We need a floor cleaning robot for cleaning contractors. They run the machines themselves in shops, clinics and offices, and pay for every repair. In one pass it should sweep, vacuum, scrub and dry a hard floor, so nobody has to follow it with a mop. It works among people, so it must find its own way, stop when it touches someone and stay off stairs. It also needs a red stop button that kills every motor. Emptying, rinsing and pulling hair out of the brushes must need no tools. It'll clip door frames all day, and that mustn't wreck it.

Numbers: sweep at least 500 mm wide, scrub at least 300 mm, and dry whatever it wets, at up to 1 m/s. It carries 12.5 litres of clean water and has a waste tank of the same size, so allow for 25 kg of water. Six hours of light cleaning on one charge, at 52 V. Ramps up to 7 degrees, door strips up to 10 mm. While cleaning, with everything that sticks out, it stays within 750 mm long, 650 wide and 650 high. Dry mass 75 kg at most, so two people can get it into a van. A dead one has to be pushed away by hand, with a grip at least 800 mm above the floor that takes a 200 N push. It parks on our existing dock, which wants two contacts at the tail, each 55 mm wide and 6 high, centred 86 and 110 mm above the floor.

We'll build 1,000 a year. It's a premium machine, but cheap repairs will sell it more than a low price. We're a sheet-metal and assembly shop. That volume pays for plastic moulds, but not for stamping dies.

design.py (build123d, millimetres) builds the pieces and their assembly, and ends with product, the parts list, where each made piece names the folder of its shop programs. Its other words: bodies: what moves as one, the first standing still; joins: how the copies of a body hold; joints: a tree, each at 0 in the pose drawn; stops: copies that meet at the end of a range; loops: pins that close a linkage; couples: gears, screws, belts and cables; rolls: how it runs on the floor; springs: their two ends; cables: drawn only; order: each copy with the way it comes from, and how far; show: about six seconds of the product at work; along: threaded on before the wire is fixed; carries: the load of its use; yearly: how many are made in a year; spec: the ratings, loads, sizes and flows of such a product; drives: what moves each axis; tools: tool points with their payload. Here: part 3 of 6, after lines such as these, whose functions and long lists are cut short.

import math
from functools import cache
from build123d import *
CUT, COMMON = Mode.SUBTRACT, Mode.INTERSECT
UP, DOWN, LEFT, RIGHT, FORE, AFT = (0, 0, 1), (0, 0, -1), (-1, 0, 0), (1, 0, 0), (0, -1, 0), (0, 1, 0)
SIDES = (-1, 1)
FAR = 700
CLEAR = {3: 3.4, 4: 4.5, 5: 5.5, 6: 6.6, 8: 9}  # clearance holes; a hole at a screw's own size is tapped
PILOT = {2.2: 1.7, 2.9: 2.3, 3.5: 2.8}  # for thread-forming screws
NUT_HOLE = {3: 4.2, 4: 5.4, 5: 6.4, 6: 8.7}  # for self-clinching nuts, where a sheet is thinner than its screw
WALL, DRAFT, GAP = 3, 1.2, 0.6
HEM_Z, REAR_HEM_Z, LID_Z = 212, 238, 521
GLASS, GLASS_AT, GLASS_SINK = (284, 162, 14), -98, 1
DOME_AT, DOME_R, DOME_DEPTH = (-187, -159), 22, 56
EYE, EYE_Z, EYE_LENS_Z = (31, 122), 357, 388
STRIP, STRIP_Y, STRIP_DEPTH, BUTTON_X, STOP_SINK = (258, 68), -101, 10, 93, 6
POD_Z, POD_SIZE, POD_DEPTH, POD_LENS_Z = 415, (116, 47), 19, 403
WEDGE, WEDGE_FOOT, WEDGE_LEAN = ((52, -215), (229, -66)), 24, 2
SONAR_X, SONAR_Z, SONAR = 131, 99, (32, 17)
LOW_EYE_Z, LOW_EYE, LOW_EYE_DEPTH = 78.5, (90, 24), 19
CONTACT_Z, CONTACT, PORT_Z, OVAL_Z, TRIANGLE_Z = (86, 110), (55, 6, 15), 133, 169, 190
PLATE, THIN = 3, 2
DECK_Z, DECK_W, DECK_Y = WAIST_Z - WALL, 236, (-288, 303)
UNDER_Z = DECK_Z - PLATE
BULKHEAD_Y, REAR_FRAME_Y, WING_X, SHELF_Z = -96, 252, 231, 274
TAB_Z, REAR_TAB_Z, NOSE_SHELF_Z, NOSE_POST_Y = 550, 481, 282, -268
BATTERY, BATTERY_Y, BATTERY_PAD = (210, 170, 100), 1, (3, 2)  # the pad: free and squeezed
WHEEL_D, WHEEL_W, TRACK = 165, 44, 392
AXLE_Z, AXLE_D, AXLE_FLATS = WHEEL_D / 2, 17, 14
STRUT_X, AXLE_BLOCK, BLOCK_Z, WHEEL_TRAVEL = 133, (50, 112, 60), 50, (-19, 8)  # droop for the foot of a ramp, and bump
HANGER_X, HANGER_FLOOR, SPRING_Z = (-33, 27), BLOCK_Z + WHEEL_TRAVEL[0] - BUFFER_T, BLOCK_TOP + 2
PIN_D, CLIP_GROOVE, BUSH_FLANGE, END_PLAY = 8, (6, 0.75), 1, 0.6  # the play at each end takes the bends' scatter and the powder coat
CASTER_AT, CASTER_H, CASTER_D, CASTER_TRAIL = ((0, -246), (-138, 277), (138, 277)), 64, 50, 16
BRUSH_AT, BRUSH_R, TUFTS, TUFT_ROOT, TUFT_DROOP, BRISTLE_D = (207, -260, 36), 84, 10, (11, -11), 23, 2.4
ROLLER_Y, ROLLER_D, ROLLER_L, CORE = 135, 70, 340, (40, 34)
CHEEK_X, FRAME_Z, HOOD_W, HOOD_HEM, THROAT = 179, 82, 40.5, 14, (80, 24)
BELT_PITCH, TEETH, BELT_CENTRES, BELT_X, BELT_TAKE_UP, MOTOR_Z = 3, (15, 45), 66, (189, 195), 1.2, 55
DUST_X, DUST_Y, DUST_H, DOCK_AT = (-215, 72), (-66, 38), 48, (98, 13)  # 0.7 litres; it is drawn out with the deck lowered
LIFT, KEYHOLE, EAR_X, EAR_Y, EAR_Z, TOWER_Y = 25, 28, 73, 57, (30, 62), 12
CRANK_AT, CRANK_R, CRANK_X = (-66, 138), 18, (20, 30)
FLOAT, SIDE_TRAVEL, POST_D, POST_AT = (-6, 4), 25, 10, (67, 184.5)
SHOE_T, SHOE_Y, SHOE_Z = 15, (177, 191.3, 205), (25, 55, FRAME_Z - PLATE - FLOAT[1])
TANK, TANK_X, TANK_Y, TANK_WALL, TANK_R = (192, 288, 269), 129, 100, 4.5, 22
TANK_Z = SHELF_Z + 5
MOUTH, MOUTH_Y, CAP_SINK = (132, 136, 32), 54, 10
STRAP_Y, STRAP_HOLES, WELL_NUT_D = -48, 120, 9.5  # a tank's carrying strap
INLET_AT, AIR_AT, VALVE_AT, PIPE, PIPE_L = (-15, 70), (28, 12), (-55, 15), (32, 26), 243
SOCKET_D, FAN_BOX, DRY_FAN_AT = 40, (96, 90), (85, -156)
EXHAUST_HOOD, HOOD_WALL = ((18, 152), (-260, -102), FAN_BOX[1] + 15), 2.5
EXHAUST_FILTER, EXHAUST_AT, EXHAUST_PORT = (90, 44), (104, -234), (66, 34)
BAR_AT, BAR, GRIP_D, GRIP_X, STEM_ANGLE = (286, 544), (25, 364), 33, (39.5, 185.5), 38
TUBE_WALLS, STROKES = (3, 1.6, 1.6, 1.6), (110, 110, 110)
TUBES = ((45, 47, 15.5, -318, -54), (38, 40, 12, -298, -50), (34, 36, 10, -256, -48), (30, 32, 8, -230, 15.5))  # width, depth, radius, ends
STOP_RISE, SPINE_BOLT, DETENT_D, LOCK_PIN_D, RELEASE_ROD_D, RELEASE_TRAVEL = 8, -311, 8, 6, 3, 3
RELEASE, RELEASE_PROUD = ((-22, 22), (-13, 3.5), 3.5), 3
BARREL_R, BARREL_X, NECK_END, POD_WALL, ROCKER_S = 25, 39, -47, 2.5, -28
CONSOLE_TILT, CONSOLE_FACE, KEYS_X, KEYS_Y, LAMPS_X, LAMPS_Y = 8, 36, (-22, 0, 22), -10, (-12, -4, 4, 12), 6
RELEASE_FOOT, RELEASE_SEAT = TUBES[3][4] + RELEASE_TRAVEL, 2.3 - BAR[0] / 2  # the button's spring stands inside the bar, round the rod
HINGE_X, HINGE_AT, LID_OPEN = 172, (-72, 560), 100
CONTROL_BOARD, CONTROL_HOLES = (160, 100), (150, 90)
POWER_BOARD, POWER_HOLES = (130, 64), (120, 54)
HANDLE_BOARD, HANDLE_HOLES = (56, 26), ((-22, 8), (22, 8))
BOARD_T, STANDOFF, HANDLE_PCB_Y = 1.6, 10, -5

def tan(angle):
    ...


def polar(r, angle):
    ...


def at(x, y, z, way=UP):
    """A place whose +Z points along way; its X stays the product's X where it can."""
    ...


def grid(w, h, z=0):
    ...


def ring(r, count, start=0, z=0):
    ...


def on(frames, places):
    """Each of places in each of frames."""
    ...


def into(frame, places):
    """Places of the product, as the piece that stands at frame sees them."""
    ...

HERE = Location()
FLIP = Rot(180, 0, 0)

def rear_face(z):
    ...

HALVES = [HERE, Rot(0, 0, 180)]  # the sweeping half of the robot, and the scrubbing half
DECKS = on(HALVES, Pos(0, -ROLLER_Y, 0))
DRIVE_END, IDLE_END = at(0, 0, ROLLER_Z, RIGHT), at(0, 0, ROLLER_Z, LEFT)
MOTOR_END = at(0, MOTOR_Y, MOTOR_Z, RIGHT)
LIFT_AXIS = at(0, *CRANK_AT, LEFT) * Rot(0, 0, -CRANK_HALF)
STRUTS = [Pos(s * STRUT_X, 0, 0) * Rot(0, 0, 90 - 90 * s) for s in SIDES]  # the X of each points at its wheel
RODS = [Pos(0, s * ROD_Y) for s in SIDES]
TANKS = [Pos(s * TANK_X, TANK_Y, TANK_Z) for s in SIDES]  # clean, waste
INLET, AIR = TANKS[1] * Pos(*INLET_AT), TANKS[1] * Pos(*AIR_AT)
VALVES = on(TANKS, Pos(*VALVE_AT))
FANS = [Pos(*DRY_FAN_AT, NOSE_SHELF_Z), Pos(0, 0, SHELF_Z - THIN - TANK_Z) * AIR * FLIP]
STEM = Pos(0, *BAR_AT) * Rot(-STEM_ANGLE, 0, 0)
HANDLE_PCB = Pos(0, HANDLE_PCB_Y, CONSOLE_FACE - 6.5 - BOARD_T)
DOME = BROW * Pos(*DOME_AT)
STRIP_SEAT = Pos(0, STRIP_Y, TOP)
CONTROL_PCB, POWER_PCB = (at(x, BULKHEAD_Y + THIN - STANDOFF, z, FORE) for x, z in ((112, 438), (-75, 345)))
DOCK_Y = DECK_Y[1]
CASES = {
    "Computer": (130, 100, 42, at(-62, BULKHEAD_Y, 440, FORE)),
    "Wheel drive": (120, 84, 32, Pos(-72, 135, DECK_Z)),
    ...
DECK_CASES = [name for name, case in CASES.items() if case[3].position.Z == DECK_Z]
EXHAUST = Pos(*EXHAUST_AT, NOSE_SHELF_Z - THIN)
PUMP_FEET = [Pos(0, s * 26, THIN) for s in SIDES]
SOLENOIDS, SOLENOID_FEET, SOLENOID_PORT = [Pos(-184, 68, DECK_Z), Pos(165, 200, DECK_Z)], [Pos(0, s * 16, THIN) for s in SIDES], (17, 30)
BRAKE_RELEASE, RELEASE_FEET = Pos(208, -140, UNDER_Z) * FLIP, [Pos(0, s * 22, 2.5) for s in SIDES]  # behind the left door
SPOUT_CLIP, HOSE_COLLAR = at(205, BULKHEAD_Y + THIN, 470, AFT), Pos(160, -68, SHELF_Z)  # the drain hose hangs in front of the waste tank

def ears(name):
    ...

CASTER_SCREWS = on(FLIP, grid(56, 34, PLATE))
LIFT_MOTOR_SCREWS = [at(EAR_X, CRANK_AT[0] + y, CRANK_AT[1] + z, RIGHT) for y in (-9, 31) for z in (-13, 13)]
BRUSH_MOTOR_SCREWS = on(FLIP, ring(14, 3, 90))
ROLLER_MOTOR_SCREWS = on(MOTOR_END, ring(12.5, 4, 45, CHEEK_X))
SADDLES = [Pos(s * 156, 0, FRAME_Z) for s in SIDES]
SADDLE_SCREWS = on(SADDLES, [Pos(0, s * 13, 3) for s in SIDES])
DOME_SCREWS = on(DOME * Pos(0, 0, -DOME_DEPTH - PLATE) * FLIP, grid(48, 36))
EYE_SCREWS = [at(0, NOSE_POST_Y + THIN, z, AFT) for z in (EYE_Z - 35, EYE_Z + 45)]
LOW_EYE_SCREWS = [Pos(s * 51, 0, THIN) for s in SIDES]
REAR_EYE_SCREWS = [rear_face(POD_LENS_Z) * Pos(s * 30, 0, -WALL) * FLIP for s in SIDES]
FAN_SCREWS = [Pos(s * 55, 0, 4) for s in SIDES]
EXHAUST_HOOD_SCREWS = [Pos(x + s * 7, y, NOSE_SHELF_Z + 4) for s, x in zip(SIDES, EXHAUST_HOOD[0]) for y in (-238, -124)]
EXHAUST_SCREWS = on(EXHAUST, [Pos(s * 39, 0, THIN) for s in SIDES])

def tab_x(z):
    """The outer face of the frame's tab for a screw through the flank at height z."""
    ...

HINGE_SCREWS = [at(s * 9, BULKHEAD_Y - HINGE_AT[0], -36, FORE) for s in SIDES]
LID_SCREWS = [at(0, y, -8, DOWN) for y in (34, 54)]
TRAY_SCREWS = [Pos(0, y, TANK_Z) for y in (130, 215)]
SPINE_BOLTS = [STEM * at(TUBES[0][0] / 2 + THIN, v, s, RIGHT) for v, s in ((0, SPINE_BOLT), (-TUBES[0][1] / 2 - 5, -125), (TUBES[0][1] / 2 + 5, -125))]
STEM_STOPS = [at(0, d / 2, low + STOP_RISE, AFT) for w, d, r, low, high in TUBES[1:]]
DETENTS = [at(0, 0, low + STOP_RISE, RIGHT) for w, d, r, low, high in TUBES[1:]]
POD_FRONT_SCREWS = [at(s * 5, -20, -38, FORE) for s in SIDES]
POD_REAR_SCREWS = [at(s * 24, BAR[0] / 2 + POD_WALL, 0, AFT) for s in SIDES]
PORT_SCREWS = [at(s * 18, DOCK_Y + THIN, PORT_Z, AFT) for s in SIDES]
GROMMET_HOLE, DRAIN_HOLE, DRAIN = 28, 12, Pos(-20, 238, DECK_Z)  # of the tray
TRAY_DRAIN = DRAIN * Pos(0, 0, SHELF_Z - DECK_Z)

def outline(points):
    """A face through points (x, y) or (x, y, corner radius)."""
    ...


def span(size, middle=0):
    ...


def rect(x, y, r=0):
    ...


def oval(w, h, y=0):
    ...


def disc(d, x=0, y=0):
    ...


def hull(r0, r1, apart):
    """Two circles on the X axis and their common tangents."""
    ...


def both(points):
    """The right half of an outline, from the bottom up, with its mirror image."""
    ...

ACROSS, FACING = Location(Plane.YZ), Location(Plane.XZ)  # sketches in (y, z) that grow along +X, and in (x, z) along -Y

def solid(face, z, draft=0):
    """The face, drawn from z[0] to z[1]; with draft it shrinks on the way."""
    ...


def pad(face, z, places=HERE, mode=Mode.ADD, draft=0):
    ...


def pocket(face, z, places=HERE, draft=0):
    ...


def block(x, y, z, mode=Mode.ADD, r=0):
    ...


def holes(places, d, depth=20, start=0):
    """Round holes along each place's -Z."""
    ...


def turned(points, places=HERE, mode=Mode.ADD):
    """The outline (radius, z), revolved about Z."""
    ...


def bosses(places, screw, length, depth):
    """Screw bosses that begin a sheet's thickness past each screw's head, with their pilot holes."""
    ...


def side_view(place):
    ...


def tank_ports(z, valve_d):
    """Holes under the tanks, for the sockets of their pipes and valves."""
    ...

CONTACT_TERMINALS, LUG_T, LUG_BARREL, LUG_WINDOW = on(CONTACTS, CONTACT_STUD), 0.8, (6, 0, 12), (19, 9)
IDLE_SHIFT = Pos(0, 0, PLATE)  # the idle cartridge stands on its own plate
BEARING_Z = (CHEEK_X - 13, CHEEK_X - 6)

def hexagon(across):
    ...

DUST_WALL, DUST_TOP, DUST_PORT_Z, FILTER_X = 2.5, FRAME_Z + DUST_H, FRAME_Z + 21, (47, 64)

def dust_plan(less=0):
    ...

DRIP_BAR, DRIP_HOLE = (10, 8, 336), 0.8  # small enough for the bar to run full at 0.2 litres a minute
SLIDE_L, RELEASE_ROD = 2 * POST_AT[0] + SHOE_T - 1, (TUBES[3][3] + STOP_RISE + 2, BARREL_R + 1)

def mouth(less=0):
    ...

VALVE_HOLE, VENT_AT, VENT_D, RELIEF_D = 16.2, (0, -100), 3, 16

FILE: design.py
@cache
def make_tank_gasket():
    with BuildPart() as gasket:
        pad(mouth(-6), (0, 2))
        pad(mouth(-0.2), (0, -9))
        pocket(mouth(2.5), (2, -9))
    return gasket.part


@cache
def make_tank_cap():
    floor, baffle = WALL - CAP_SINK, Pos(*INLET_AT)
    with BuildPart() as cap:
        pad(mouth(-8), (2, 5))
        pad(mouth(2.2), (2, -CAP_SINK), draft=1)
        pocket(mouth(5.2), (5, floor), draft=1)
        pad(rect(span(3.2), span(90, MOUTH_Y), 1.2), (floor, 7), draft=1)  # grip
        pad(disc(66), (-CAP_SINK, -40), baffle, draft=0.7)  # this skirt turns the jet of dirty water down into the basket
        pocket(disc(62), (-40, -CAP_SINK), baffle, draft=0.7)
    return cap.part


PIPE_DROP = 10


@cache
def make_standpipe():
    with BuildPart() as pipe:
        pad(disc(PIPE[0]), (0, PIPE_L))
        pocket(disc(PIPE[1]), (0, PIPE_L))
    return pipe.part


BASKET = [(13, 3), (18.6, 3), (19.6, -60), (38.4, -60), (39.6, 10), (42, 10), (40.8, -62.5), (17.1, -62.5), (16.35, -10), (16.15, 0), (13, 0)]


@cache
def make_filter_basket():
    with BuildPart() as basket:
        turned(BASKET)
        pocket(rect((23, 36), span(2)), (-63, -59), [Rot(0, 0, 15 * k) for k in range(24)])
    return basket.part


SOCKET_R, SOCKET_BORE = SOCKET_D / 2 + 0.15, PIPE[0] / 2 - 0.5  # the pipe squeezes the wall by 14%
SOCKET = [(PIPE[0] / 2 + 0.5, 2), (24, 2), (24, 0), (SOCKET_R, 0), (SOCKET_R, -5.1), (21, -5.1), (SOCKET_R, -6.9), (SOCKET_R, -19), (SOCKET_R - 1, -21), (SOCKET_BORE, -21), (SOCKET_BORE, 0)]


@cache
def make_pipe_socket():
    with BuildPart() as socket:
        turned(SOCKET)
    return socket.part


TRAY_H = 18
FAN_NUT_DOMES = [Pos(p.position.X, p.position.Y, SHELF_Z) for p in on(FANS[1], FAN_SCREWS)]


def tray_body(inset):
    plan = rect(span(2 * (TANK_X + TANK[0] / 2 + 3.5 - inset)), (BULKHEAD_Y + 5.5 + inset, TANK_Y + TANK[1] / 2 + 4.5 - inset), 14 - inset)
    return solid(plan, (SHELF_Z + TRAY_H, SHELF_Z + inset), 2)


@cache
def make_tank_tray():
    floor = SHELF_Z + WALL
    with BuildPart() as tray:
        add(tray_body(0))
        add(tray_body(WALL), mode=CUT)
        pad(rect(span(150), span(2.4)), (floor - TANK_Z, 0), on(TANKS, [Pos(0, y) for y in (-105, -45, 110)]))  # the tanks stand on these
        pad(rect(span(2.4), span(240)), (floor, floor + 14), [Pos(s * (TANK_X - TANK[0] / 2 - 1.5), TANK_Y) for s in SIDES], draft=1)
        pad(rect(span(100), span(2.4)), (floor - TANK_Z, 12), on(TANKS, Pos(0, -TANK[1] / 2 - 1.5)), draft=1)
        pad(disc(15), (WALL, TRAY_H), HOSE_COLLAR, draft=1)
        pad(disc(13.4), (0, -4), HOSE_COLLAR, draft=1)  # keeps the hose off the shelf's edge
        pocket(disc(10), (-4, TRAY_H), HOSE_COLLAR, draft=1)
        pad(disc(33), (-2, 0), VALVES)  # rims and domes keep spilt water from the holes
        pad(disc(13), (-2, 0), TRAY_SCREWS + on(FAN_NUT_DOMES, Pos(0, 0, TANK_Z - SHELF_Z)))
        pad(disc(7.4), (0, -14), TRAY_DRAIN, draft=1)
        pocket(disc(4.6), (-14, WALL), TRAY_DRAIN, draft=1)
        pocket(disc(9), (0, 2.5), FAN_NUT_DOMES)
        tank_ports(TANK_Z, 27)
        holes(TRAY_SCREWS, CLEAR[4], 6)
    return tray.part


@cache
def make_fan_box():
    d, h = FAN_BOX
    with BuildPart() as box:
        pad(disc(d), (0, h), draft=1)
        for screw, turn in zip(FAN_SCREWS, (0, 180)):
            pad(hull(6, 9, 9), (0, -4), screw * Rot(0, 0, turn))
        pocket(disc(d - 2 * WALL), (0, h - WALL), draft=1)
        pocket(rect((9, 24), span(5), 2), (h - 4, h), [Rot(0, 0, 45 * k) for k in range(8)])
        holes(Pos(0, 0, h), 8, 4)
        holes(FAN_SCREWS, CLEAR[4], 4)
    return box.part


FAN_D, FAN_PAD, FAN_SEAT, LINER_D = 72, 6, 5, 87  # each mount is squeezed from its thickness to the seat
FAN_L, LINER_L = (FAN_BOX[1] - WALL - 2 * t for t in (FAN_SEAT, FAN_PAD))


@cache
def make_fan_mount():
    with BuildPart() as mount:
        pad(disc(84), (0, FAN_PAD))
        pocket(disc(52), (0, FAN_PAD))
    return mount.part


@cache
def make_fan_liner():
    with BuildPart() as liner:
        pad(disc(LINER_D), (0, LINER_L))
        pocket(disc(FAN_D), (0, LINER_L))
    return liner.part


FAN_SEAL_SQUEEZE = 2.5  # at each end, a quarter of the foam's length in all
FAN_SEAL = (62, 50, SHELF_Z - THIN - FAN_BOX[1] - DECK_Z + 2 * FAN_SEAL_SQUEEZE)  # ducts the wet fan's air to its hole in the deck


def exhaust_body(inset):
    (x0, x1), (y0, y1), high = EXHAUST_HOOD
    return solid(rect((x0 + inset, x1 - inset), (y0 + inset, y1 - inset), 12 - inset), (NOSE_SHELF_Z, NOSE_SHELF_Z + high - inset), 1)


HOOD_TOP = FANS[0] * Pos(0, 0, EXHAUST_HOOD[2])


@cache
def make_exhaust_hood():
    """Shuts the dry fan off from the electronics, and leads its air down through the exhaust filter."""
    with BuildPart() as hood:
        add(exhaust_body(0))
        for screw in EXHAUST_HOOD_SCREWS:
            pad(hull(6, 9, 9), (-4, 0), screw * Rot(0, 0, 180 * (screw.position.X > DRY_FAN_AT[0])))
        add(exhaust_body(HOOD_WALL), mode=CUT)
        holes(EXHAUST_HOOD_SCREWS, CLEAR[4], 4)
        holes(HOOD_TOP, 6, HOOD_WALL)
    return hood.part


# Handle: z runs up the stem from the bar's axis, y to its rear
STOP_SLOT, BAR_CABLE_HOLES = 5.8, [at(0, BAR[0] / 2, 0, AFT), at(8, 0, -BAR[0] / 2, DOWN)]
BAR_ROD_HOLE, BAR_SPRING_HOLE, ROCKER, ROCKER_HOLE = Pos(0, 0, BAR[0] / 2), 5.5, at(0, BARREL_R, ROCKER_S, AFT), 18


def tube_section(k, less=0):
    w, d, r = TUBES[k][:3]
    return rect(span(w - 2 * less), span(d - 2 * less), r - less)


def stop_slot(k):
    """The slot in tube k in which the head of the next tube's stop screw runs."""
    low, head = TUBES[k + 1][3] + STOP_RISE, HEADS["DIN7984"][3][0] / 2
    return rect(span(STOP_SLOT), (low - head, low + STROKES[k] + head), STOP_SLOT / 2)


def detent_holes(k):
    """Across tube k: one for its own lock, and one that the next tube's pins spring into at full length."""
    return [(DETENTS[k - 1], DETENT_D + 0.1)] * (k > 0) + [(Pos(0, 0, stroke) * place, LOCK_PIN_D + 0.4) for stroke, place in zip(STROKES[k:k + 1], DETENTS[k:])]


@cache
def make_stem_tube(k):
    with BuildPart() as tube:
        pad(tube_section(k), TUBES[k][3:])
        pocket(tube_section(k, TUBE_WALLS[k]), TUBES[k][3:])
        for place, d in detent_holes(k):
            pocket(disc(d), span(50), place)
        if k < 3:
            pocket(stop_slot(k), (0, -30), FACING)
        if k > 0:
            holes(STEM_STOPS[k - 1], NUT_HOLE[3], 3)
        if k == 0:
            holes(into(STEM, SPINE_BOLTS[0]), CLEAR[5], 50)
        if k == 3:
            pocket(disc(BAR[0]), span(50), ACROSS)
            holes(BAR_CABLE_HOLES[0], 6, 0, 5)
            holes(ROCKER, ROCKER_HOLE, BARREL_R)  # the switch's body and tags reach into the tube
            holes(POD_FRONT_SCREWS, PILOT[2.9], 8)
    return tube.part


PLUG_IN, PLUG_OUT = 18, 6


def plug_cuts(k):
    """The hole by which the lock pins the plug, and the notch for the stop's nut."""
    return Pos(0, 0, STOP_RISE) * ACROSS * solid(disc(DETENT_D - 0.4), span(60)), solid(rect(span(7.6), (8, 30)), (PLUG_IN + 1, STOP_RISE - 4), 1)


@cache
def make_stem_plug(k):
    """The soft foot of tube k."""
    with BuildPart() as plug:
        pad(tube_section(k - 1, TUBE_WALLS[k - 1] - 0.3), (0, -PLUG_OUT), draft=1)
        pad(tube_section(k, TUBE_WALLS[k] - 0.2), (0, PLUG_IN), draft=1)
        pocket(tube_section(k, TUBE_WALLS[k] + 2.6), (-PLUG_OUT, PLUG_IN), draft=1)
        for cut in plug_cuts(k):
            add(cut, mode=CUT)
    return plug.part


@cache
def make_stem_collar():
    with BuildPart() as collar:
        pad(tube_section(0, -2), (-12, 2), draft=1)
        pocket(tube_section(0, 0.2), (-12, 0), draft=0.5)
        pocket(tube_section(1, -0.3), (0, 2))
    return collar.part


@cache
def make_handle_bar():
    with BuildPart() as bar:
        pad(disc(BAR[0]), span(BAR[1]), ACROSS)
        pocket(disc(BAR[0] - 4), span(BAR[1]), ACROSS)
        holes(POD_REAR_SCREWS, PILOT[2.9], 7)
        holes(BAR_CABLE_HOLES, 6, 4)
        holes(BAR_ROD_HOLE, RELEASE_ROD_D + 0.2, BAR[0])
        holes(BAR_ROD_HOLE, BAR_SPRING_HOLE, 4)
    return bar.part


@cache
def make_grip():
    r, (start, end) = GRIP_D / 2, GRIP_X
    bore = BAR[0] / 2 - 0.15
    with BuildPart() as grip:
        turned([(bore, start), (r + 4.5, start), (r + 4.5, start + 3, 1), (r, start + 9, 12), (r, end, 3), (0, end), (0, BAR[1] / 2), (bore, BAR[1] / 2)])
        skin_layer = solid(disc(GRIP_D + 4) - disc(GRIP_D - 1.4), GRIP_X)
        flute = skin_layer & (Pos(0, 0, (start + end) / 2 + 6) * Rot(4, 0, 0) * ACROSS * solid(oval(11, 116), (5, 25)))
        add([Rot(0, 0, 20 + 90 * k) * flute for k in range(4)], mode=CUT)
    return grip.part


@cache
def pod_body(inset):
    """The half of the pod that lies on +Y: a barrel round the bar and a neck round the stem."""
    r, x = BARREL_R - inset, BARREL_X - inset
    with BuildPart() as body:
        turned([(0, -x), (r, 1 - x, 4 - inset), (r, x - 1, 4 - inset), (0, x)], ACROSS)
        neck = outline(both([(19 - inset, NECK_END - 3 * inset), (23 - inset, -5)]))
        arm = solid(neck, (0, inset - 20), 1.5)
        add(FACING * arm.fillet(7 - inset, [e for e in arm.faces().sort_by(Axis.Z)[0].edges() if abs(e.tangent_at(0).Y) > 0.5]))
        block(span(FAR), (0, FAR), span(FAR), COMMON)
    return body.solid()


@cache
def make_pod(rear):
    turn = HERE if rear else Rot(0, 0, 180)
    with BuildPart() as half:
        add(turn * pod_body(0))
        if rear:
            pad(disc(22), (-12, 0), ROCKER, draft=1)
        else:
            pad(oval(50, 11, -3), (20, BARREL_R + 1.2), FACING, draft=2)  # the name plate
        add(turn * pod_body(POD_WALL), mode=CUT)
        if rear:
            pocket(disc(16), (0, -14), ROCKER, draft=0.5)
            pad(disc(11), (9, -POD_WALL), POD_REAR_SCREWS, draft=1)
            pocket(disc(7), (12, 0), POD_REAR_SCREWS, draft=1)
            holes(POD_REAR_SCREWS, 3.2, 4)
            pocket(oval(34, 12), (0, -8), at(0, BARREL_R + 1, 4, AFT), draft=1)  # for both plugs of the board
        else:
            pad(disc(7), (-1, -4), POD_FRONT_SCREWS)
            holes(POD_FRONT_SCREWS, 3.2, 5)
        pocket(disc(BAR[0] + 0.1), span(100), ACROSS)
        add(release_window(), mode=CUT)
    return half.part


def release_plan(less):
    (x0, x1), (y0, y1), r = RELEASE
    return rect((x0 + less, x1 - less), (y0 + less, y1 - less), r - less)


def release_window():
    return solid(release_plan(0), (BAR[0] / 2 + 4, BARREL_R + 5))


def release_body(inset):
    return solid(release_plan(0.2 + inset), (RELEASE_FOOT, BARREL_R + 5), 0.5) & (ACROSS * solid(disc(2 * (BARREL_R + RELEASE_PROUD - inset)), span(60)))


@cache
def make_release_button():
    """Its rod draws in the inner stem's locking pins; as each stem goes home, its lock presses the tappet of the next."""
    with BuildPart() as button:
        add(release_body(0))
        block(span(2 * RELEASE[0][1] + 5), (-9, 1), (RELEASE_FOOT, RELEASE_FOOT + 2))  # these lugs lie under the pod's wall
        add(release_body(1.8), mode=CUT)
        pad(disc(5.6), (BARREL_R + 2, RELEASE_FOOT), draft=0.5)
        pocket(disc(RELEASE_ROD_D + 0.05), (RELEASE_FOOT, RELEASE_ROD[1]))
    return button.part


def console_body(inset):
    return solid(rect(span(66 - 2 * inset), (inset - 22, 14 - inset), 8 - inset), (14.5 - inset, CONSOLE_FACE - inset), 1)


HANDLE_BOARD_SCREWS = [HANDLE_PCB * at(x, y, 0, DOWN) for x, y in HANDLE_HOLES]

@cache
def make_console():
    with BuildPart() as console:
        add(console_body(0))
        fillet(console.faces().sort_by(Axis.Z)[-1].edges(), 2)
        add(console_body(2), mode=CUT)
        pocket(disc(2 * BARREL_R), span(100), ACROSS)
        holes([Pos(x, KEYS_Y, CONSOLE_FACE) for x in KEYS_X], 13.6, 2)
        holes([Pos(x, LAMPS_Y, CONSOLE_FACE) for x in LAMPS_X], 3.5, 2)
        pocket(oval(36, 8, LAMPS_Y), (CONSOLE_FACE, CONSOLE_FACE - 0.4))  # the lamps' panel
        bosses(on(HANDLE_BOARD_SCREWS, Pos(0, 0, THIN - BOARD_T)), 2.2, 5, 5.5)
    return console.part


SWITCH_H, KEY_GAP = 2.5, 0.2  # a PTS810 switch, and the room over it
KEYPAD_Z = CONSOLE_FACE - 3
NUB_Z = HANDLE_PCB.position.Z + BOARD_T + SWITCH_H + KEY_GAP - KEYPAD_Z


@cache
def make_keypad():
    keys = [Pos(x, 0) for x in KEYS_X]
    with BuildPart() as keypad:
        pad(oval(61.6, 18), (0, 1))
        pocket(disc(16), (0.5, 1), keys)  # each key hangs in a thin web, clear of the console
        turned([(0, NUB_Z), (1.5, NUB_Z), (1.9, 0.3), (6.5, 0.3), (6.4, 4.5, 1), (0, 4.5)], keys)
    return keypad.part


def bare_board(size, screws, d):
    with BuildPart() as board:
        block(span(size[0]), span(size[1]), (0, BOARD_T), r=3)
        pocket(disc(d), (0, BOARD_T), screws)
    return board.part


def make_control_board():
    return bare_board(CONTROL_BOARD, grid(*CONTROL_HOLES), 3.2)


def make_power_board():
    return bare_board(POWER_BOARD, grid(*POWER_HOLES), 3.2)


def make_handle_board():
    return bare_board(HANDLE_BOARD, [Pos(x, y) for x, y in HANDLE_HOLES], 2.7)


# Standard parts
HEADS = {"ISO7380": {3: (5.7, 1.65), 4: (7.6, 2.2), 5: (9.5, 2.75), 6: (10.5, 3.3)}, "ISO4762": {5: (8.5, 5), 8: (13, 8)},
         "DIN7984": {3: (5.5, 2)}, "TAPPING": {2.2: (4.2, 1.8), 2.9: (5.5, 2.4), 3.5: (6.6, 2.9)}}
PITCH = {3: 0.5, 4: 0.7, 5: 0.8, 6: 1, 8: 1.25}


@cache
def make_screw(name):
    standard, size = name.split()[:2]
    d, length = (float(v) for v in size.lstrip("M").split("x"))
    r, tip = d / 2, 0.8 * d if standard == "TAPPING" else 0.12 * d
    shank = [(0, -length), (0.1 * d if standard == "TAPPING" else r - tip, -length), (r, tip - length), (r, 0)]
    across, high = HEADS[standard][d] if standard in HEADS else (d, 0)
    if standard == "ISO7380":
        head = [(across / 2, 0), (across / 2, 0.15 * high), (0.41 * across, 0.62 * high), (0.21 * across, high)]
    else:
        head = [(across / 2, 0), (across / 2, 0.6 * high if standard == "TAPPING" else 0.9 * high), (0.35 * across if standard == "TAPPING" else 0.45 * across, high)] if high else []
    with BuildPart() as screw:
        turned(shank + head + [(0, high)])
        pocket(hexagon((0.6 if high else 0.5) * d), (high, high - 0.35 * d))
    return screw.part


def thread(d, start, end, male=False, place=HERE, pitch=None):
    return {"male": male, "d": d, "pitch": pitch or PITCH[d], "from": list((place * Pos(0, 0, start)).position), "to": list((place * Pos(0, 0, end)).position)}


def tapped(places, d, start, depth):
    return [thread(d, -start, -start - depth, place=p) for p in places]


@cache
def make_ring(bore, outside, low, high):
    """A spacer, seal, insert, standoff, round nut or bearing ring."""
    with BuildPart() as part:
        pad(disc(outside) - disc(bore), (low, high))
    return part.part


@cache
def make_magnet():
    with BuildPart() as magnet:
        pad(disc(6), (0, 3))
    return magnet.part


@cache
def make_clip():
    with BuildPart() as clip:
        pad(disc(12) - disc(CLIP_GROOVE[0]), (0, 0.7))
        pocket(outline([(0, -2.5), (7, -2.8), (7, 2.8), (0, 2.5)]), (0, 0.7))
    return clip.part


@cache
def make_clinch_nut(d):
    across, high = {3: (6.3, 1.5), 4: (7.9, 2), 5: (8.7, 2), 6: (11, 4)}[d]
    with BuildPart() as nut:
        turned([(d / 2, -0.9), (NUT_HOLE[d] / 2, -0.9), (NUT_HOLE[d] / 2, 0), (across / 2, 0), (across / 2, high), (d / 2, high)])
    return nut.part


@cache
def make_flap_nut():
    with BuildPart() as nut:
        turned([(1.5, 0), (2.75, 0), (3.2, 0.3), (3.2, 2.1), (2.75, 2.4), (1.5, 2.4)])
        pad(hexagon(5.5), (0, 3), mode=COMMON)
    return nut.part


@cache
def make_lock_nut():
    with BuildPart() as nut:
        turned([(2.5, 0), (4, 0), (4.7, 0.5), (4.7, 4.2), (4, 4.7), (3.75, 4.7), (3.75, 5.6), (3.2, 6.2), (2.5, 6.2)])
        pad(hexagon(8), (0, 7), mode=COMMON)
    return nut.part


@cache
def make_bush():
    with BuildPart() as bush:
        turned([(4.04, -PLATE), (5.03, -PLATE), (5.03, 0), (7.5, 0), (7.5, BUSH_FLANGE), (4.04, BUSH_FLANGE)])
    return bush.part


TAP_DEPTH = 18


@cache
def make_tapped_shaft(d, length):
    with BuildPart() as shaft:
        turned([(0, 0), (d / 2 - 0.5, 0), (d / 2, 0.5), (d / 2, length - 0.5), (d / 2 - 0.5, length), (0, length)])
        holes(shaft_ends(length), 6, TAP_DEPTH)
    return shaft.part


def shaft_ends(length):
    return [FLIP, Pos(0, 0, length)]


ROD_L, POST_L = UNDER_Z - 0.5 - HANGER_FLOOR, FRAME_Z - PLATE - SHOE_Z[0] - FLOAT[0]


@cache
def make_shoulder_screw(shoulder, length, d, head):
    """z = 0 is the shoulder's end."""
    with BuildPart() as screw:
        r = shoulder / 2 - 0.02
        turned([(0, -8), (d / 2, -8), (d / 2, 0), (r, 0), (r, length), (head / 2, length), (head / 2, length + 0.42 * head), (0, length + 0.42 * head)])
        pocket(hexagon(d - 2), (length + 2, length + head))
    return screw.part


@cache
def make_knob(d, length, across):
    with BuildPart() as knob:
        turned([(0, -length), (d / 2, -length), (d / 2, 0), (d, 0), (d, 1.3 * d), (across / 2, 1.3 * d + 1), (across / 2, 2.8 * d, 1), (0, 2.8 * d)])
        pocket(disc(across / 4), (1.3 * d, 3 * d), ring(across / 2 + 0.6, 7))
    return knob.part


HUB_BEARING_Z, AXLE_END = (-21, 11), STRUT_X - AXLE_BLOCK[0] / 2 - 2 - TRACK / 2


@cache
def make_hub_stator():
    with BuildPart() as stator:
        pad(disc(AXLE_D), (AXLE_END, 21))
        turned([(0, -11), (11, -11), (11, -3), (36, -3), (36, -10), (56, -10), (56, 10), (36, 10), (36, 3), (11, 3), (11, 11), (0, 11)])
        pocket(rect((44, 57), span(3)), span(22), [Rot(0, 0, k * 360 / 27) for k in range(27)])
        for s in SIDES:
            block(span(20), span(4, s * (AXLE_FLATS / 2 + 2)), (AXLE_END, -28), CUT)
        pocket(disc(10), (AXLE_END, -4))
    return stator.part


@cache
def make_hub_rotor():
    with BuildPart() as rotor:
        turned([(0, 22), (24, 22), (30, 18), (58, 18), (60, 20), (67, 20), (67, -20), (60, -20), (58, -18), (30, -18), (24, -22), (9, -22), (9, -21), (17.5, -21), (17.5, -11.5), (56.6, -11.5), (56.6, 11.5), (17.5, 11.5), (17.5, 21), (14, 21), (14, 21.4), (0, 21.4)])
        pad(disc(6), (-18, -20), ring(52, 6))
    return rotor.part


@cache
def make_tyre():
    r, w = WHEEL_D / 2, WHEEL_W / 2
    with BuildPart() as tyre:
        turned([(67, -w), (r, -w, 13), (r, w, 13), (67, w)])
    return tyre.part


CASTER_AXLE = at(0, CASTER_TRAIL, CASTER_D / 2 - CASTER_H, RIGHT)


@cache
def make_caster_plate():
    with BuildPart() as plate:
        block(span(72), span(48), (-PLATE, 0), r=6)
        turned([(0, -3), (19, -3), (19, -6), (6, -6), (6, -11.2), (10, -11.2), (10, -13), (0, -13)])
        holes(CASTER_SCREWS, CLEAR[6], PLATE)
    return plate.part


@cache
def make_caster_fork():
    y, z = side_view(CASTER_AXLE)
    with BuildPart() as fork:
        pad(disc(42) - disc(12.1), (-11, -6.05))
        for s in SIDES:
            pad(outline([(-12, -9), (-9, -20), (y - 6, z - 8, 6), (y + 9, z - 8, 7), (y + 8, z + 10), (12, -9)]), (s * 14, s * 17), ACROSS)
            pad(hexagon(11), (s * 17, s * 22), CASTER_AXLE)
        pad(disc(8), span(34), CASTER_AXLE)
    return fork.part


@cache
def make_caster_wheel():
    r = CASTER_D / 2
    with BuildPart() as wheel:
        turned([(4.05, -13.8), (8, -13.8), (9, -10), (16, -10), (17, -13), (r, -13, 5), (r, 13, 5), (17, 13), (16, 10), (9, 10), (8, 13.8), (4.05, 13.8)])
    return wheel.part


@cache
def make_shaft(d, low, high, flat):
    """A motor's output, with its flat toward +X."""
    with BuildPart() as shaft:
        pad(disc(d), (low, high))
        block((d / 2 - 0.5, d), span(d), flat, CUT)
    return shaft.part


@cache
def make_brush_motor():
    with BuildPart() as motor:
        turned([(3.05, 1), (5.95, 1), (5.95, PLATE), (18, PLATE), (18, 32), (17, 32), (17, 67), (15, 69), (0, 69), (0, 16), (3.05, 16)])
        holes(BRUSH_MOTOR_SCREWS, 3, 10, -PLATE)
        block(span(10), span(6), (69, 74))
    return motor.part


ROLLER_LEAD_Z = CHEEK_X - PLATE - 89


@cache
def make_roller_motor():
    face = CHEEK_X - PLATE
    with BuildPart() as motor:
        turned([(2.55, face + 2), (8, face + 2), (8, face), (21, face), (21, face - 98), (19, face - 100), (0, face - 100), (0, face - 27), (2.55, face - 27)])
        holes(into(MOTOR_END, ROLLER_MOTOR_SCREWS), 3, 10, -PLATE)
        block((-25, -20), span(8), span(14, ROLLER_LEAD_Z))
    return motor.part


LIFT_MOTOR, LIFT_CASE = at(0, *CRANK_AT, LEFT), (PLATE - EAR_X, -CRANK_X[1] - 2)
LIFT_MOTOR_Z = sum(LIFT_CASE) / 2


@cache
def make_lift_motor():
    front = LIFT_CASE[1]
    with BuildPart() as motor:
        block((-40, 18), span(40), LIFT_CASE, r=4)
        pad(disc(36), (-97, -40), Pos(0, 0, LIFT_MOTOR_Z) * ACROSS)
        pad(rect(span(12), span(8)), (-102, -97), Pos(0, 0, LIFT_MOTOR_Z) * ACROSS)
        pocket(disc(8.1), (front, front - 16))
        holes(into(LIFT_MOTOR, LIFT_MOTOR_SCREWS), 4, 12, -PLATE)
    return motor.part


PULLEY_SET = Pos(0, 0, BELT_X[0] - 3) * Rot(0, 90, 0)
PULLEY_BORES, PULLEY_HUBS = (5, 8), (13, 18)


def pulley_r(teeth):
    return teeth * BELT_PITCH / math.pi / 2 - 0.38  # HTD 3M


@cache
def make_pulley(k):
    """Only the motor's pulley has flanges; the roller's slides into the belt from the side."""
    r, bore, hub, (low, high) = pulley_r(TEETH[k]), PULLEY_BORES[k] / 2, PULLEY_HUBS[k] / 2, (BELT_X[0] - 0.3, BELT_X[1] + 0.3)
    rim = [(r, low - 0.8), (r, high + 0.8)] if k else [(r + 2, low - 0.8), (r + 2, low), (r, low), (r, high), (r + 2, high), (r + 2, high + 0.8)]
    with BuildPart() as pulley:
        turned([(bore, low - 5.2), (hub, low - 5.2), (hub, low - 0.8), *rim, (bore, high + 0.8)])
        pocket(disc(1.8), (low - 0.8 * k, high + 0.8 * k), ring(r - 0.3, TEETH[k]))
        pocket(disc(3), (0, hub), PULLEY_SET)
    return pulley.part


@cache
def make_belt():
    small, large = map(pulley_r, TEETH)
    with BuildPart() as belt:
        pad(hull(large + 1.2, small + 1.2, BELT_CENTRES) - hull(large, small, BELT_CENTRES), BELT_X)
    return belt.part


@cache
def make_brush_sleeve(rows, twist):
    """Rows of bristles on a sleeve; they run in a V, which draws the dirt to the middle."""
    r, root, half = ROLLER_D / 2, CORE[0] / 2 + 2, ROLLER_L / 2
    star = outline([polar(v, k * 360 / rows + a) for k in range(rows) for v, a in ((root, -7), (r, -5), (r, 5), (root, 7))])
    with BuildPart() as sleeve:
        side = Solid.extrude_linear_with_rotation(star, (0, 0, 0), (0, 0, half), twist)
        add([side, side.mirror(Plane.XY)])
        pocket(disc(CORE[0] + 0.05), span(ROLLER_L))
    return sleeve.part


@cache
def make_tuft():
    c, s = polar(1, TUFT_DROOP)
    out, down = BRUSH_R - TUFT_ROOT[0], BRUSH_AT[2] + TUFT_ROOT[1] - BRISTLE_D / 2
    bend = Edge.make_tangent_arc((0, 0, 12), UP, (down * c - out * s, 0, out * c + down * s))
    strand = Solid.sweep(Pos(0, 0, 12) * disc(BRISTLE_D), bend)
    with BuildPart() as tuft:
        pad(disc(4), (0, 16))  # set in epoxy
        add([Pos(0, side * 0.5) * Rot(-side * 0.9, 0, 0) * strand for side in SIDES])
    return tuft.part


@cache
def make_dust_filter():
    with BuildPart() as element:
        pad(dust_plan(DUST_WALL), (DUST_TOP, FRAME_Z + DUST_WALL), draft=1)
        block(FILTER_X, span(FAR), (0, DUST_TOP - 5), COMMON)
        block(FILTER_X, (DUST_Y[0] + 5, DUST_Y[1] - 5), (DUST_TOP - 5, DUST_TOP))
        pocket(outline([(FILTER_X[0], -2.6), (FILTER_X[1] - 3, 0), (FILTER_X[0], 2.6)]), (FRAME_Z + 7, DUST_TOP - 6), [Pos(0, DUST_Y[0] + 10 + 7 * k) for k in range(13)])
    return element.part


@cache
def make_saddle():
    r = DRIP_BAR[0] / 2
    with BuildPart() as saddle:
        pad(outline(both([(18, 0), (18, 3), (r + 2, 3), (r + 2, 2 * r + 2, r + 1)])), span(10), ACROSS)
        pocket(rect(span(2 * r), (-10, 2 * r), r), span(10), ACROSS)
        holes(into(SADDLES[0], SADDLE_SCREWS[:2]), CLEAR[3], 3)
    return saddle.part


@cache
def make_bar_fitting(elbow):
    with BuildPart() as fitting:
        pad(disc(DRIP_BAR[1] + 0.1), (-8, 0))
        pad(disc(DRIP_BAR[0] - 0.4), (0, 10 if elbow else 2))
        if elbow:
            pad(disc(6), (0, -14), Pos(0, 0, 5) * FACING)
            pocket(disc(4), (-8, 7))
            pocket(disc(3.5), (0, -14), Pos(0, 0, 5) * FACING)
    return fitting.part


@cache
def make_battery():
    w, l, h = BATTERY
    with BuildPart() as battery:
        block(span(w), span(l), (4, h), r=8)
        pad(rect(span(30), span(l - 20)), (0, 4), [Pos(s * 75, 0) for s in SIDES])
        block((-w / 2 - 10, -w / 2), (-76, -52), (40, 56), r=2)
    return battery.part


@cache
def make_case(name):
    l, w, h = CASES[name][:3]
    with BuildPart() as case:
        block(span(l + 22), span(min(w, 30)), (0, THIN), r=3)
        block(span(l), span(w), (0, h), r=3)
        if l >= 100:
            pocket(rect(span(4), span(w)), (h - 6, h), [Pos(x, 0) for x in range(10 - l // 2, l // 2 - 5, 10)])
        pocket(rect(span(l - 12), span(10, 8 - w / 2)), (h - 7, h))  # sockets
        holes(ears(name), CLEAR[3 if name in DECK_CASES else 4], THIN)
    return case.part


@cache
def make_speaker():
    with BuildPart() as speaker:
        block(span(56), span(40), (0, 24), r=3)
        turned([(0, 0), (17, 0), (5, 5), (0, 5)], mode=CUT)
    return speaker.part


@cache
def make_grommet():
    r = GROMMET_HOLE / 2
    with BuildPart() as grommet:
        turned([(r - 2, -4.5), (r - 0.5, -4.5), (r + 0.5, -PLATE), (r + 0.1, -PLATE), (r + 0.1, 0), (r + 2.5, 0), (r + 2.5, 1.5, 0.7), (r - 2, 1.5, 1)])
    return grommet.part


@cache
def make_drain_valve():
    r = DRAIN_HOLE / 2 + 0.1
    with BuildPart() as valve:
        turned([(2, -16), (3, -16), (r, -5), (r, 0), (9, 0), (9, 2), (3.5, 2), (3.5, 12), (2, 12)])
    return valve.part


@cache
def make_pump():
    with BuildPart() as pump:
        block(span(24), span(62), (0, THIN), r=4)
        block(span(24), span(26), (0, 10))
        pad(disc(36), (-45, 12), Pos(0, 0, 23) * ACROSS)
        pad(rect(span(40), span(40), 6), (12, 45), Pos(0, 0, 23) * ACROSS)
        pad(disc(7) - disc(4), (43, 55), [Pos(30, s * 11) for s in SIDES])
        holes(PUMP_FEET, CLEAR[3], THIN)
    return pump.part


@cache
def make_solenoid_valve():
    x, high = SOLENOID_PORT
    with BuildPart() as valve:
        block(span(16), span(42), (0, THIN), r=3)
        block(span(48), span(22), (0, 16), r=4)
        pad(disc(20), (16, 46))
        pad(disc(7) - disc(4), (16, high), [Pos(s * x, 0) for s in SIDES])
        holes(SOLENOID_FEET, CLEAR[3], THIN)
    return valve.part


RELEASE_PIVOT = at(0, 0, 16, RIGHT)


@cache
def make_release_base():
    with BuildPart() as base:
        block(span(22), span(54), (0, RELEASE_FEET[0].position.Z), r=3)
        block(span(22), span(32), (0, 24), r=3)
        block(span(6.2), span(32), (8, 24), CUT)
        pad(disc(5), span(8), RELEASE_PIVOT)
        holes(RELEASE_FEET, CLEAR[3], PLATE)
    return base.part


@cache
def make_release_lever():
    with BuildPart() as lever:
        pad(hull(6.5, 5, 34), span(6), RELEASE_PIVOT * Rot(0, 0, 90))
        pad(disc(10, 0, 34), span(22), RELEASE_PIVOT)
        pocket(disc(5.1), span(6), RELEASE_PIVOT)
    return lever.part


SPOUT_D, SPOUT_L, SPOUT_OUT = 10, 100, 11


@cache
def make_spout_clip():
    with BuildPart() as clip:
        block(span(16), span(14), (0, SPOUT_OUT + 3), r=2)
        pocket(disc(SPOUT_D - 0.05, 0, SPOUT_OUT), span(14), FACING)
        holes(Pos(0, 0, THIN), CLEAR[4], THIN)
        pocket(disc(8.2), (THIN, SPOUT_OUT + 3))
    return clip.part


@cache
def make_drain_spout():
    r = SPOUT_D / 2
    with BuildPart() as spout:
        turned([(2, 0), (3.5, 0), (3.5, 12), (r, 14), (r, SPOUT_L), (3.5, SPOUT_L), (3.5, 20), (2, 16)])
    return spout.part


@cache
def make_relief_valve():
    r = RELIEF_D / 2 + 0.15
    with BuildPart() as valve:
        turned([(5, -16), (r - 1, -16), (r, -13), (r, 0), (12, 0), (12, 4, 1), (5, 4), (5, -6), (0, -6), (0, -8), (5, -8)])
    return valve.part


WELL_NUT_FLANGE, STRAP_T = 1, 3


@cache
def make_well_nut():
    r = WELL_NUT_D / 2 + 0.45  # as its screw swells it
    with BuildPart() as nut:
        turned([(2.5, -14), (r, -14), (r, 0), (7, 0), (7, WELL_NUT_FLANGE), (2.5, WELL_NUT_FLANGE)])
    return nut.part


@cache
def make_tank_strap():
    with BuildPart() as strap:
        block(span(STRAP_HOLES + 24), span(22), (0, STRAP_T), r=8)
        pocket(disc(CLEAR[5]), (0, STRAP_T), [Pos(s * STRAP_HOLES / 2, 0) for s in SIDES])
    return strap.part


EXHAUST_H = NOSE_SHELF_Z - THIN - HEM_Z - WALL


@cache
def make_exhaust_filter():
    with BuildPart() as element:
        block(*map(span, EXHAUST_FILTER), (-EXHAUST_H, 0), r=4)
        pocket(rect(span(5), span(EXHAUST_PORT[1])), (-EXHAUST_H, 0), [Pos(x, 0) for x in range(-30, 31, 6)])  # between the pleats
        holes(into(EXHAUST, EXHAUST_SCREWS), 4, 11, -THIN)
    return element.part


@cache
def make_contact_lug():
    x, _, high = LUG_BARREL
    with BuildPart() as lug:
        pad(hull(3, 2.3, x), (0, LUG_T))
        pad(disc(4.4, x) - disc(3, x), (LUG_T, high))
        pocket(disc(3.2), (0, LUG_T))
    return lug.part


CLIFF = (20, 14, 10)


@cache
def make_cliff_sensor():
    """Stuck on by its back, with two eyes in its lower edge."""
    w, h, t = CLIFF
    with BuildPart() as sensor:
        block(span(w), span(h), (0, t), r=1)
        holes([at(s * 5, -h / 2, t / 2, FORE) for s in SIDES], 5, 1)
    return sensor.part


@cache
def make_fan():
    with BuildPart() as fan:
        turned([(SOCKET_D / 2 + 0.1, 0), (FAN_D / 2, 0), (FAN_D / 2, FAN_L), (25, FAN_L), (25, 36), (33, 32), (33, 20), (SOCKET_D / 2 + 0.1, 16)])
        turned([(0, 22), (4, 22), (8, 27), (30, 29), (30, 31), (17, 33), (17, FAN_L - 2), (0, FAN_L - 2)])
        pad(rect((15, 27), span(3)), (40, 60), [Rot(0, 0, 120 * k) for k in range(3)])
    return fan.part


@cache
def make_tank_valve():
    with BuildPart() as valve:
        turned([(3, -18), (5.5, -18), (6, -17), (6, -2), (11, -2), (11, 0), (8, 0), (8, 11), (6.5, 11), (6.5, 15), (5, 15), (5, 0), (3, 0)])
    return valve.part


@cache
def make_valve_socket():
    with BuildPart() as socket:
        turned([(2, -30), (3.5, -30), (3.5, -18), (11, -16), (11, 0), (13, 0), (13, 2.5), (7, 2.5), (6.05, 1), (6.05, -14), (2, -14)])
    return socket.part


@cache
def make_detent(k):
    """A stem's lock."""
    r, pin, end = DETENT_D / 2, LOCK_PIN_D / 2, TUBES[k][0] / 2
    half = [(r, end - 0.2), (pin, end - 0.2), (pin, end), (0, end)]
    with BuildPart() as lock:
        turned(half + [(x, -z) for x, z in reversed(half)])
        pocket(disc(RELEASE_ROD_D + 0.05), (-r + 1, r), Rot(-90, 0, 0))
    return lock.part


def tappet(k):
    """From the lock of tube k up to the next one, which holds it down while the handle is stowed."""
    return TUBES[k][3] + STOP_RISE - DETENT_D / 2 + 1, TUBES[k + 1][3] + STOP_RISE - DETENT_D / 2


@cache
def make_stem_liner(k):
    """Slide tape in the mouth of tube k."""
    with BuildPart() as liner:
        pad(tube_section(k, TUBE_WALLS[k]) - tube_section(k + 1, -0.08), (TUBES[k][4] - 20, TUBES[k][4]))
    return liner.part


@cache
def make_cable_bush():
    with BuildPart() as bush:
        turned([(2, -5.5), (2.8, -5.5), (3.15, -4.5), (3.15, 0), (4, 0), (4, 1), (2, 1)])
    return bush.part


@cache
def make_float_valve():
    """The cage hangs beside the air pipe; its float, drawn fallen, shuts the seat while the water is still 17 under both pipes' mouths."""
    apart, ahead = 42, Rot(0, 0, -90)
    cage = Pos(0, -apart)
    with BuildPart() as valve:
        pad(hull(19, 22, apart), (0, 16), ahead)
        turned([(PIPE[0] / 2 - 0.05, -10), (19, -10), (19, 0), (PIPE[0] / 2 - 0.05, 0)])
        turned([(13, 0), (13, -10), (15, -10), (15, -2), (20, -2), (20, -46), (17.5, -46), (17.5, -32), (0, -32), (0, -48), (22, -48), (22, 0)], cage)
        pocket(hull(16.5, 19.5, apart), (2, 14), ahead)
        pocket(disc(PIPE[1]), (0, 2), [HERE, cage])
        pocket(rect((19, 23), span(7)), (-45, -12), on(cage, [Rot(0, 0, 45 * k) for k in range(8)]))
    return valve.part


@cache
def make_strip(l, w, h):
    """A small unit that is stuck on: light strip, antenna, switch or sensor."""
    with BuildPart() as unit:
        block(span(l), span(w), (0, h), r=1)
    return unit.part


PANEL_BODY = [(0, -38), (9.5, -38), (9.5, -16), (11, -16), (11, 0)]


@cache
def make_stop_button():
    with BuildPart() as button:
        turned(PANEL_BODY + [(15, 0), (15, 4), (9, 5), (9.5, 12), (12.5, 16), (12.5, 23, 2), (0, 23)])
    return button.part


@cache
def make_power_button():
    with BuildPart() as button:
        turned(PANEL_BODY + [(14, 0), (13, 2), (10, 2), (10, 1), (9, 1), (9, 2), (0, 2)])
    return button.part


@cache
def make_top_camera():
    with BuildPart() as camera:
        turned(PANEL_BODY + [(30, 0), (29.5, 1), (12, 1), (11, 1.8), (9, 1.8), (5, -1), (0, -1)])
    return camera.part


ROCKER_DEPTH = 15


@cache
def make_rocker():
    with BuildPart() as switch:
        turned([(0, -ROCKER_DEPTH), (7.8, -ROCKER_DEPTH), (7.8, 0), (10, 0), (9.5, 1.5), (0, 1.5)])
        pad(rect(span(4.8), span(0.8)), (-ROCKER_DEPTH, -ROCKER_DEPTH - 6), [Pos(0, y) for y in (-5, 0, 5)])  # tags
        clips = [Rot(0, 0, turn) for turn in (0, 180)]
        pocket(rect((6, 9), span(5)), (-ROCKER_DEPTH, 0), clips)
        pad(outline([(6.8, 0), (7.6, 0), (7.6, -7.6), (8.4, -7.6), (7.6, -8.7), (6.8, -8.7)]), span(3), [clip * FACING for clip in clips])
        pad(outline([(-6, 1), (6, 1), (6, 3.5), (0, 2.4), (-6, 3.5)]), span(9), FACING)
    return switch.part


@cache
def make_display():
    with BuildPart() as display:
        block(span(GLASS[0]), span(GLASS[1]), (0, 1.5), r=GLASS[2])
        block(span(229), span(143), (-5, 0))
        block(span(110), span(60), (-13, -5))
    return display.part


@cache
def make_dome_lidar():
    with BuildPart() as lidar:
        block(span(65), span(65), (-DOME_DEPTH, -19), r=9)
        turned([(0, -19), (23.4, -19), (23.4, 2), (DOME_R, 2), (DOME_R, 3 + DOME_R, DOME_R), (0, 3 + DOME_R)])
        holes(into(DOME, DOME_SCREWS), 3, 10, -PLATE)
    return lidar.part


@cache
def make_waist_lidar():
    with BuildPart() as lidar:
        block(span(56), span(50), (0, THIN), r=4)
        turned([(0, 2), (20, 2), (21, 13), (25, 14), (25, 34), (26.5, 34), (26.5, 39, 1), (0, 39)])
        holes(grid(46, 40, THIN), CLEAR[3], THIN)
    return lidar.part


EYE_SEAT = at(0, NOSE_POST_Y, EYE_Z, FORE)


@cache
def make_front_camera():
    lens = Pos(0, EYE_LENS_Z - EYE_Z)
    with BuildPart() as camera:
        pad(oval(24, 108), (0, 19))
        turned([(0, 19), (11.4, 19), (11.4, 25.3), (10.5, 25.3), (4, 19.5), (0, 20.5)], lens)
        holes(into(EYE_SEAT, EYE_SCREWS), 3, 9, -THIN)
    return camera.part


@cache
def make_low_camera():
    with BuildPart() as camera:
        block(span(112), span(14), (0, THIN), r=3)
        pad(oval(85, 18), (0, LOW_EYE_DEPTH - 0.7))
        turned([(0, -1.5), (3, -1.5), (5.5, 0), (0, 0)], [Pos(x, 0, LOW_EYE_DEPTH - 0.7) for x in (-20, 0, 20)], CUT)
        holes(LOW_EYE_SCREWS, CLEAR[3], THIN)
    return camera.part


@cache
def make_rear_camera():
    with BuildPart() as camera:
        pad(oval(85, 13), (0, POD_DEPTH - 0.3))
        holes([Pos(x, 0, POD_DEPTH) for x in (-32, -17, 12, 32)], 8, 1.2)
        holes(into(rear_face(POD_LENS_Z), REAR_EYE_SCREWS), 3, 10, -WALL)
    return camera.part


@cache
def make_sonar():
    with BuildPart() as sonar:
        pad(oval(SONAR[0] - 1.9, SONAR[1] - 1.9), (-16, 0))
        pad(oval(*SONAR), (0, 1.2))
        holes([Pos(s * 7.5, 0, 1.2) for s in SIDES], 11, 0.8)
    return sonar.part


PORT = at(0, DOCK_Y, PORT_Z, AFT)


@cache
def make_charge_socket():
    with BuildPart() as socket:
        block(span(44), span(24), (0, THIN), r=4)
        pad(disc(20), (-18, 8))
        holes(Pos(0, 0, 8), 16, 10)
        pad(disc(2.5), (-2, 5), ring(4.5, 3))
        holes(into(PORT, PORT_SCREWS), CLEAR[3], THIN)
    return socket.part


HINGE_BACK = BULKHEAD_Y + THIN - HINGE_AT[0]


@cache
def make_hinge_base():
    with BuildPart() as base:
        block(span(30), (HINGE_BACK, HINGE_BACK + 4), (-44, -17))
        for s in SIDES:
            pad(outline([(HINGE_BACK + 1, -28), (HINGE_BACK + 4, -28), (7, 0, 4), (-1, 6, 4), (HINGE_BACK + 1, -17)]), (s * 7.6, s * 11), ACROSS)
        pad(disc(4), span(20), ACROSS)
        holes(HINGE_SCREWS, 4, 6)
    return base.part


@cache
def make_hinge_arm():
    with BuildPart() as arm:
        pad((disc(46) - disc(38)) & outline([(0, 0), polar(60, -118), (30, -60), polar(60, -15)]), span(15), ACROSS)
        pad(hull(4.4, 2, 20.8), span(15), ACROSS * Rot(0, 0, -113))
        block(span(15), (18, 60), (-8, -5))
        pocket(disc(4.05), span(15), ACROSS)
        holes(LID_SCREWS, 4.1, 3)
    return arm.part


# Where every copy stands
def ends(places, half):
    """A place at each end of a pin, looking outward."""
    return on(places, [Pos(0, 0, half), FLIP * Pos(0, 0, half)])


def behind(screws, grip):
    """Where each screw's nut stands."""
    return on(screws, Pos(0, 0, -grip) * FLIP)


def behind_tabs(screws):
    return [p for screw in screws for p in behind(screw, abs(screw.position.X) - tab_x(screw.position.Z) + THIN)]


def waist_strip(side):
    (x0, y0), (x1, y1) = WEDGE
    z, turn = 196, math.atan2(y1 - y0, x1 - x0)
    y = (y0 + y1) / 2 + 3.4 + (HEM_Z - z) * tan(WEDGE_LEAN)
    return Pos(side * (x0 + x1) / 2, y, z) * Rot(0, 0, side * math.degrees(turn)) * Rot(WEDGE_LEAN * math.cos(turn) - 90, 0, 0)


GUIDE_RODS = on(STRUTS, RODS)
SPOUT = Pos(*(SPOUT_CLIP * Pos(0, 0, SPOUT_OUT)).position) * Pos(0, 0, -SPOUT_L / 2)
TOWER_PINS = on(HALVES, [at(0, -TOWER_Y, z + LIFT / 2, RIGHT) for z in EAR_Z])
DECK_PINS = on(DECKS, [at(0, EAR_Y, z, RIGHT) for z in EAR_Z])
CRANKS = on(HALVES, LIFT_AXIS * Pos(0, 0, -CRANK_X[1]))
CARTRIDGES = on(DECKS, [DRIVE_END, IDLE_END * IDLE_SHIFT])
BEARINGS = on(CARTRIDGES, [Pos(0, 0, z) for z in BEARING_Z])
ROLLERS, ROLLER_MOTORS = on(DECKS, DRIVE_END), on(DECKS, MOTOR_END)
TANK_TOPS = on(TANKS, Pos(0, 0, TANK[2]))
VALVE_SOCKETS = on(VALVES, Pos(0, 0, SHELF_Z - TANK_Z))
PIPES = on([INLET, AIR], Pos(0, 0, -PIPE_DROP))
PANEL_PARTS = [STRIP_SEAT * Pos(-BUTTON_X, 0, -STOP_SINK), STRIP_SEAT, STRIP_SEAT * Pos(BUTTON_X, 0)]
BOARD_HOLES = on(CONTROL_PCB, grid(*CONTROL_HOLES)) + on(POWER_PCB, grid(*POWER_HOLES))
DRIP_LINE = DECKS[1] * Pos(0, 0, FRAME_Z + DRIP_BAR[0] / 2)
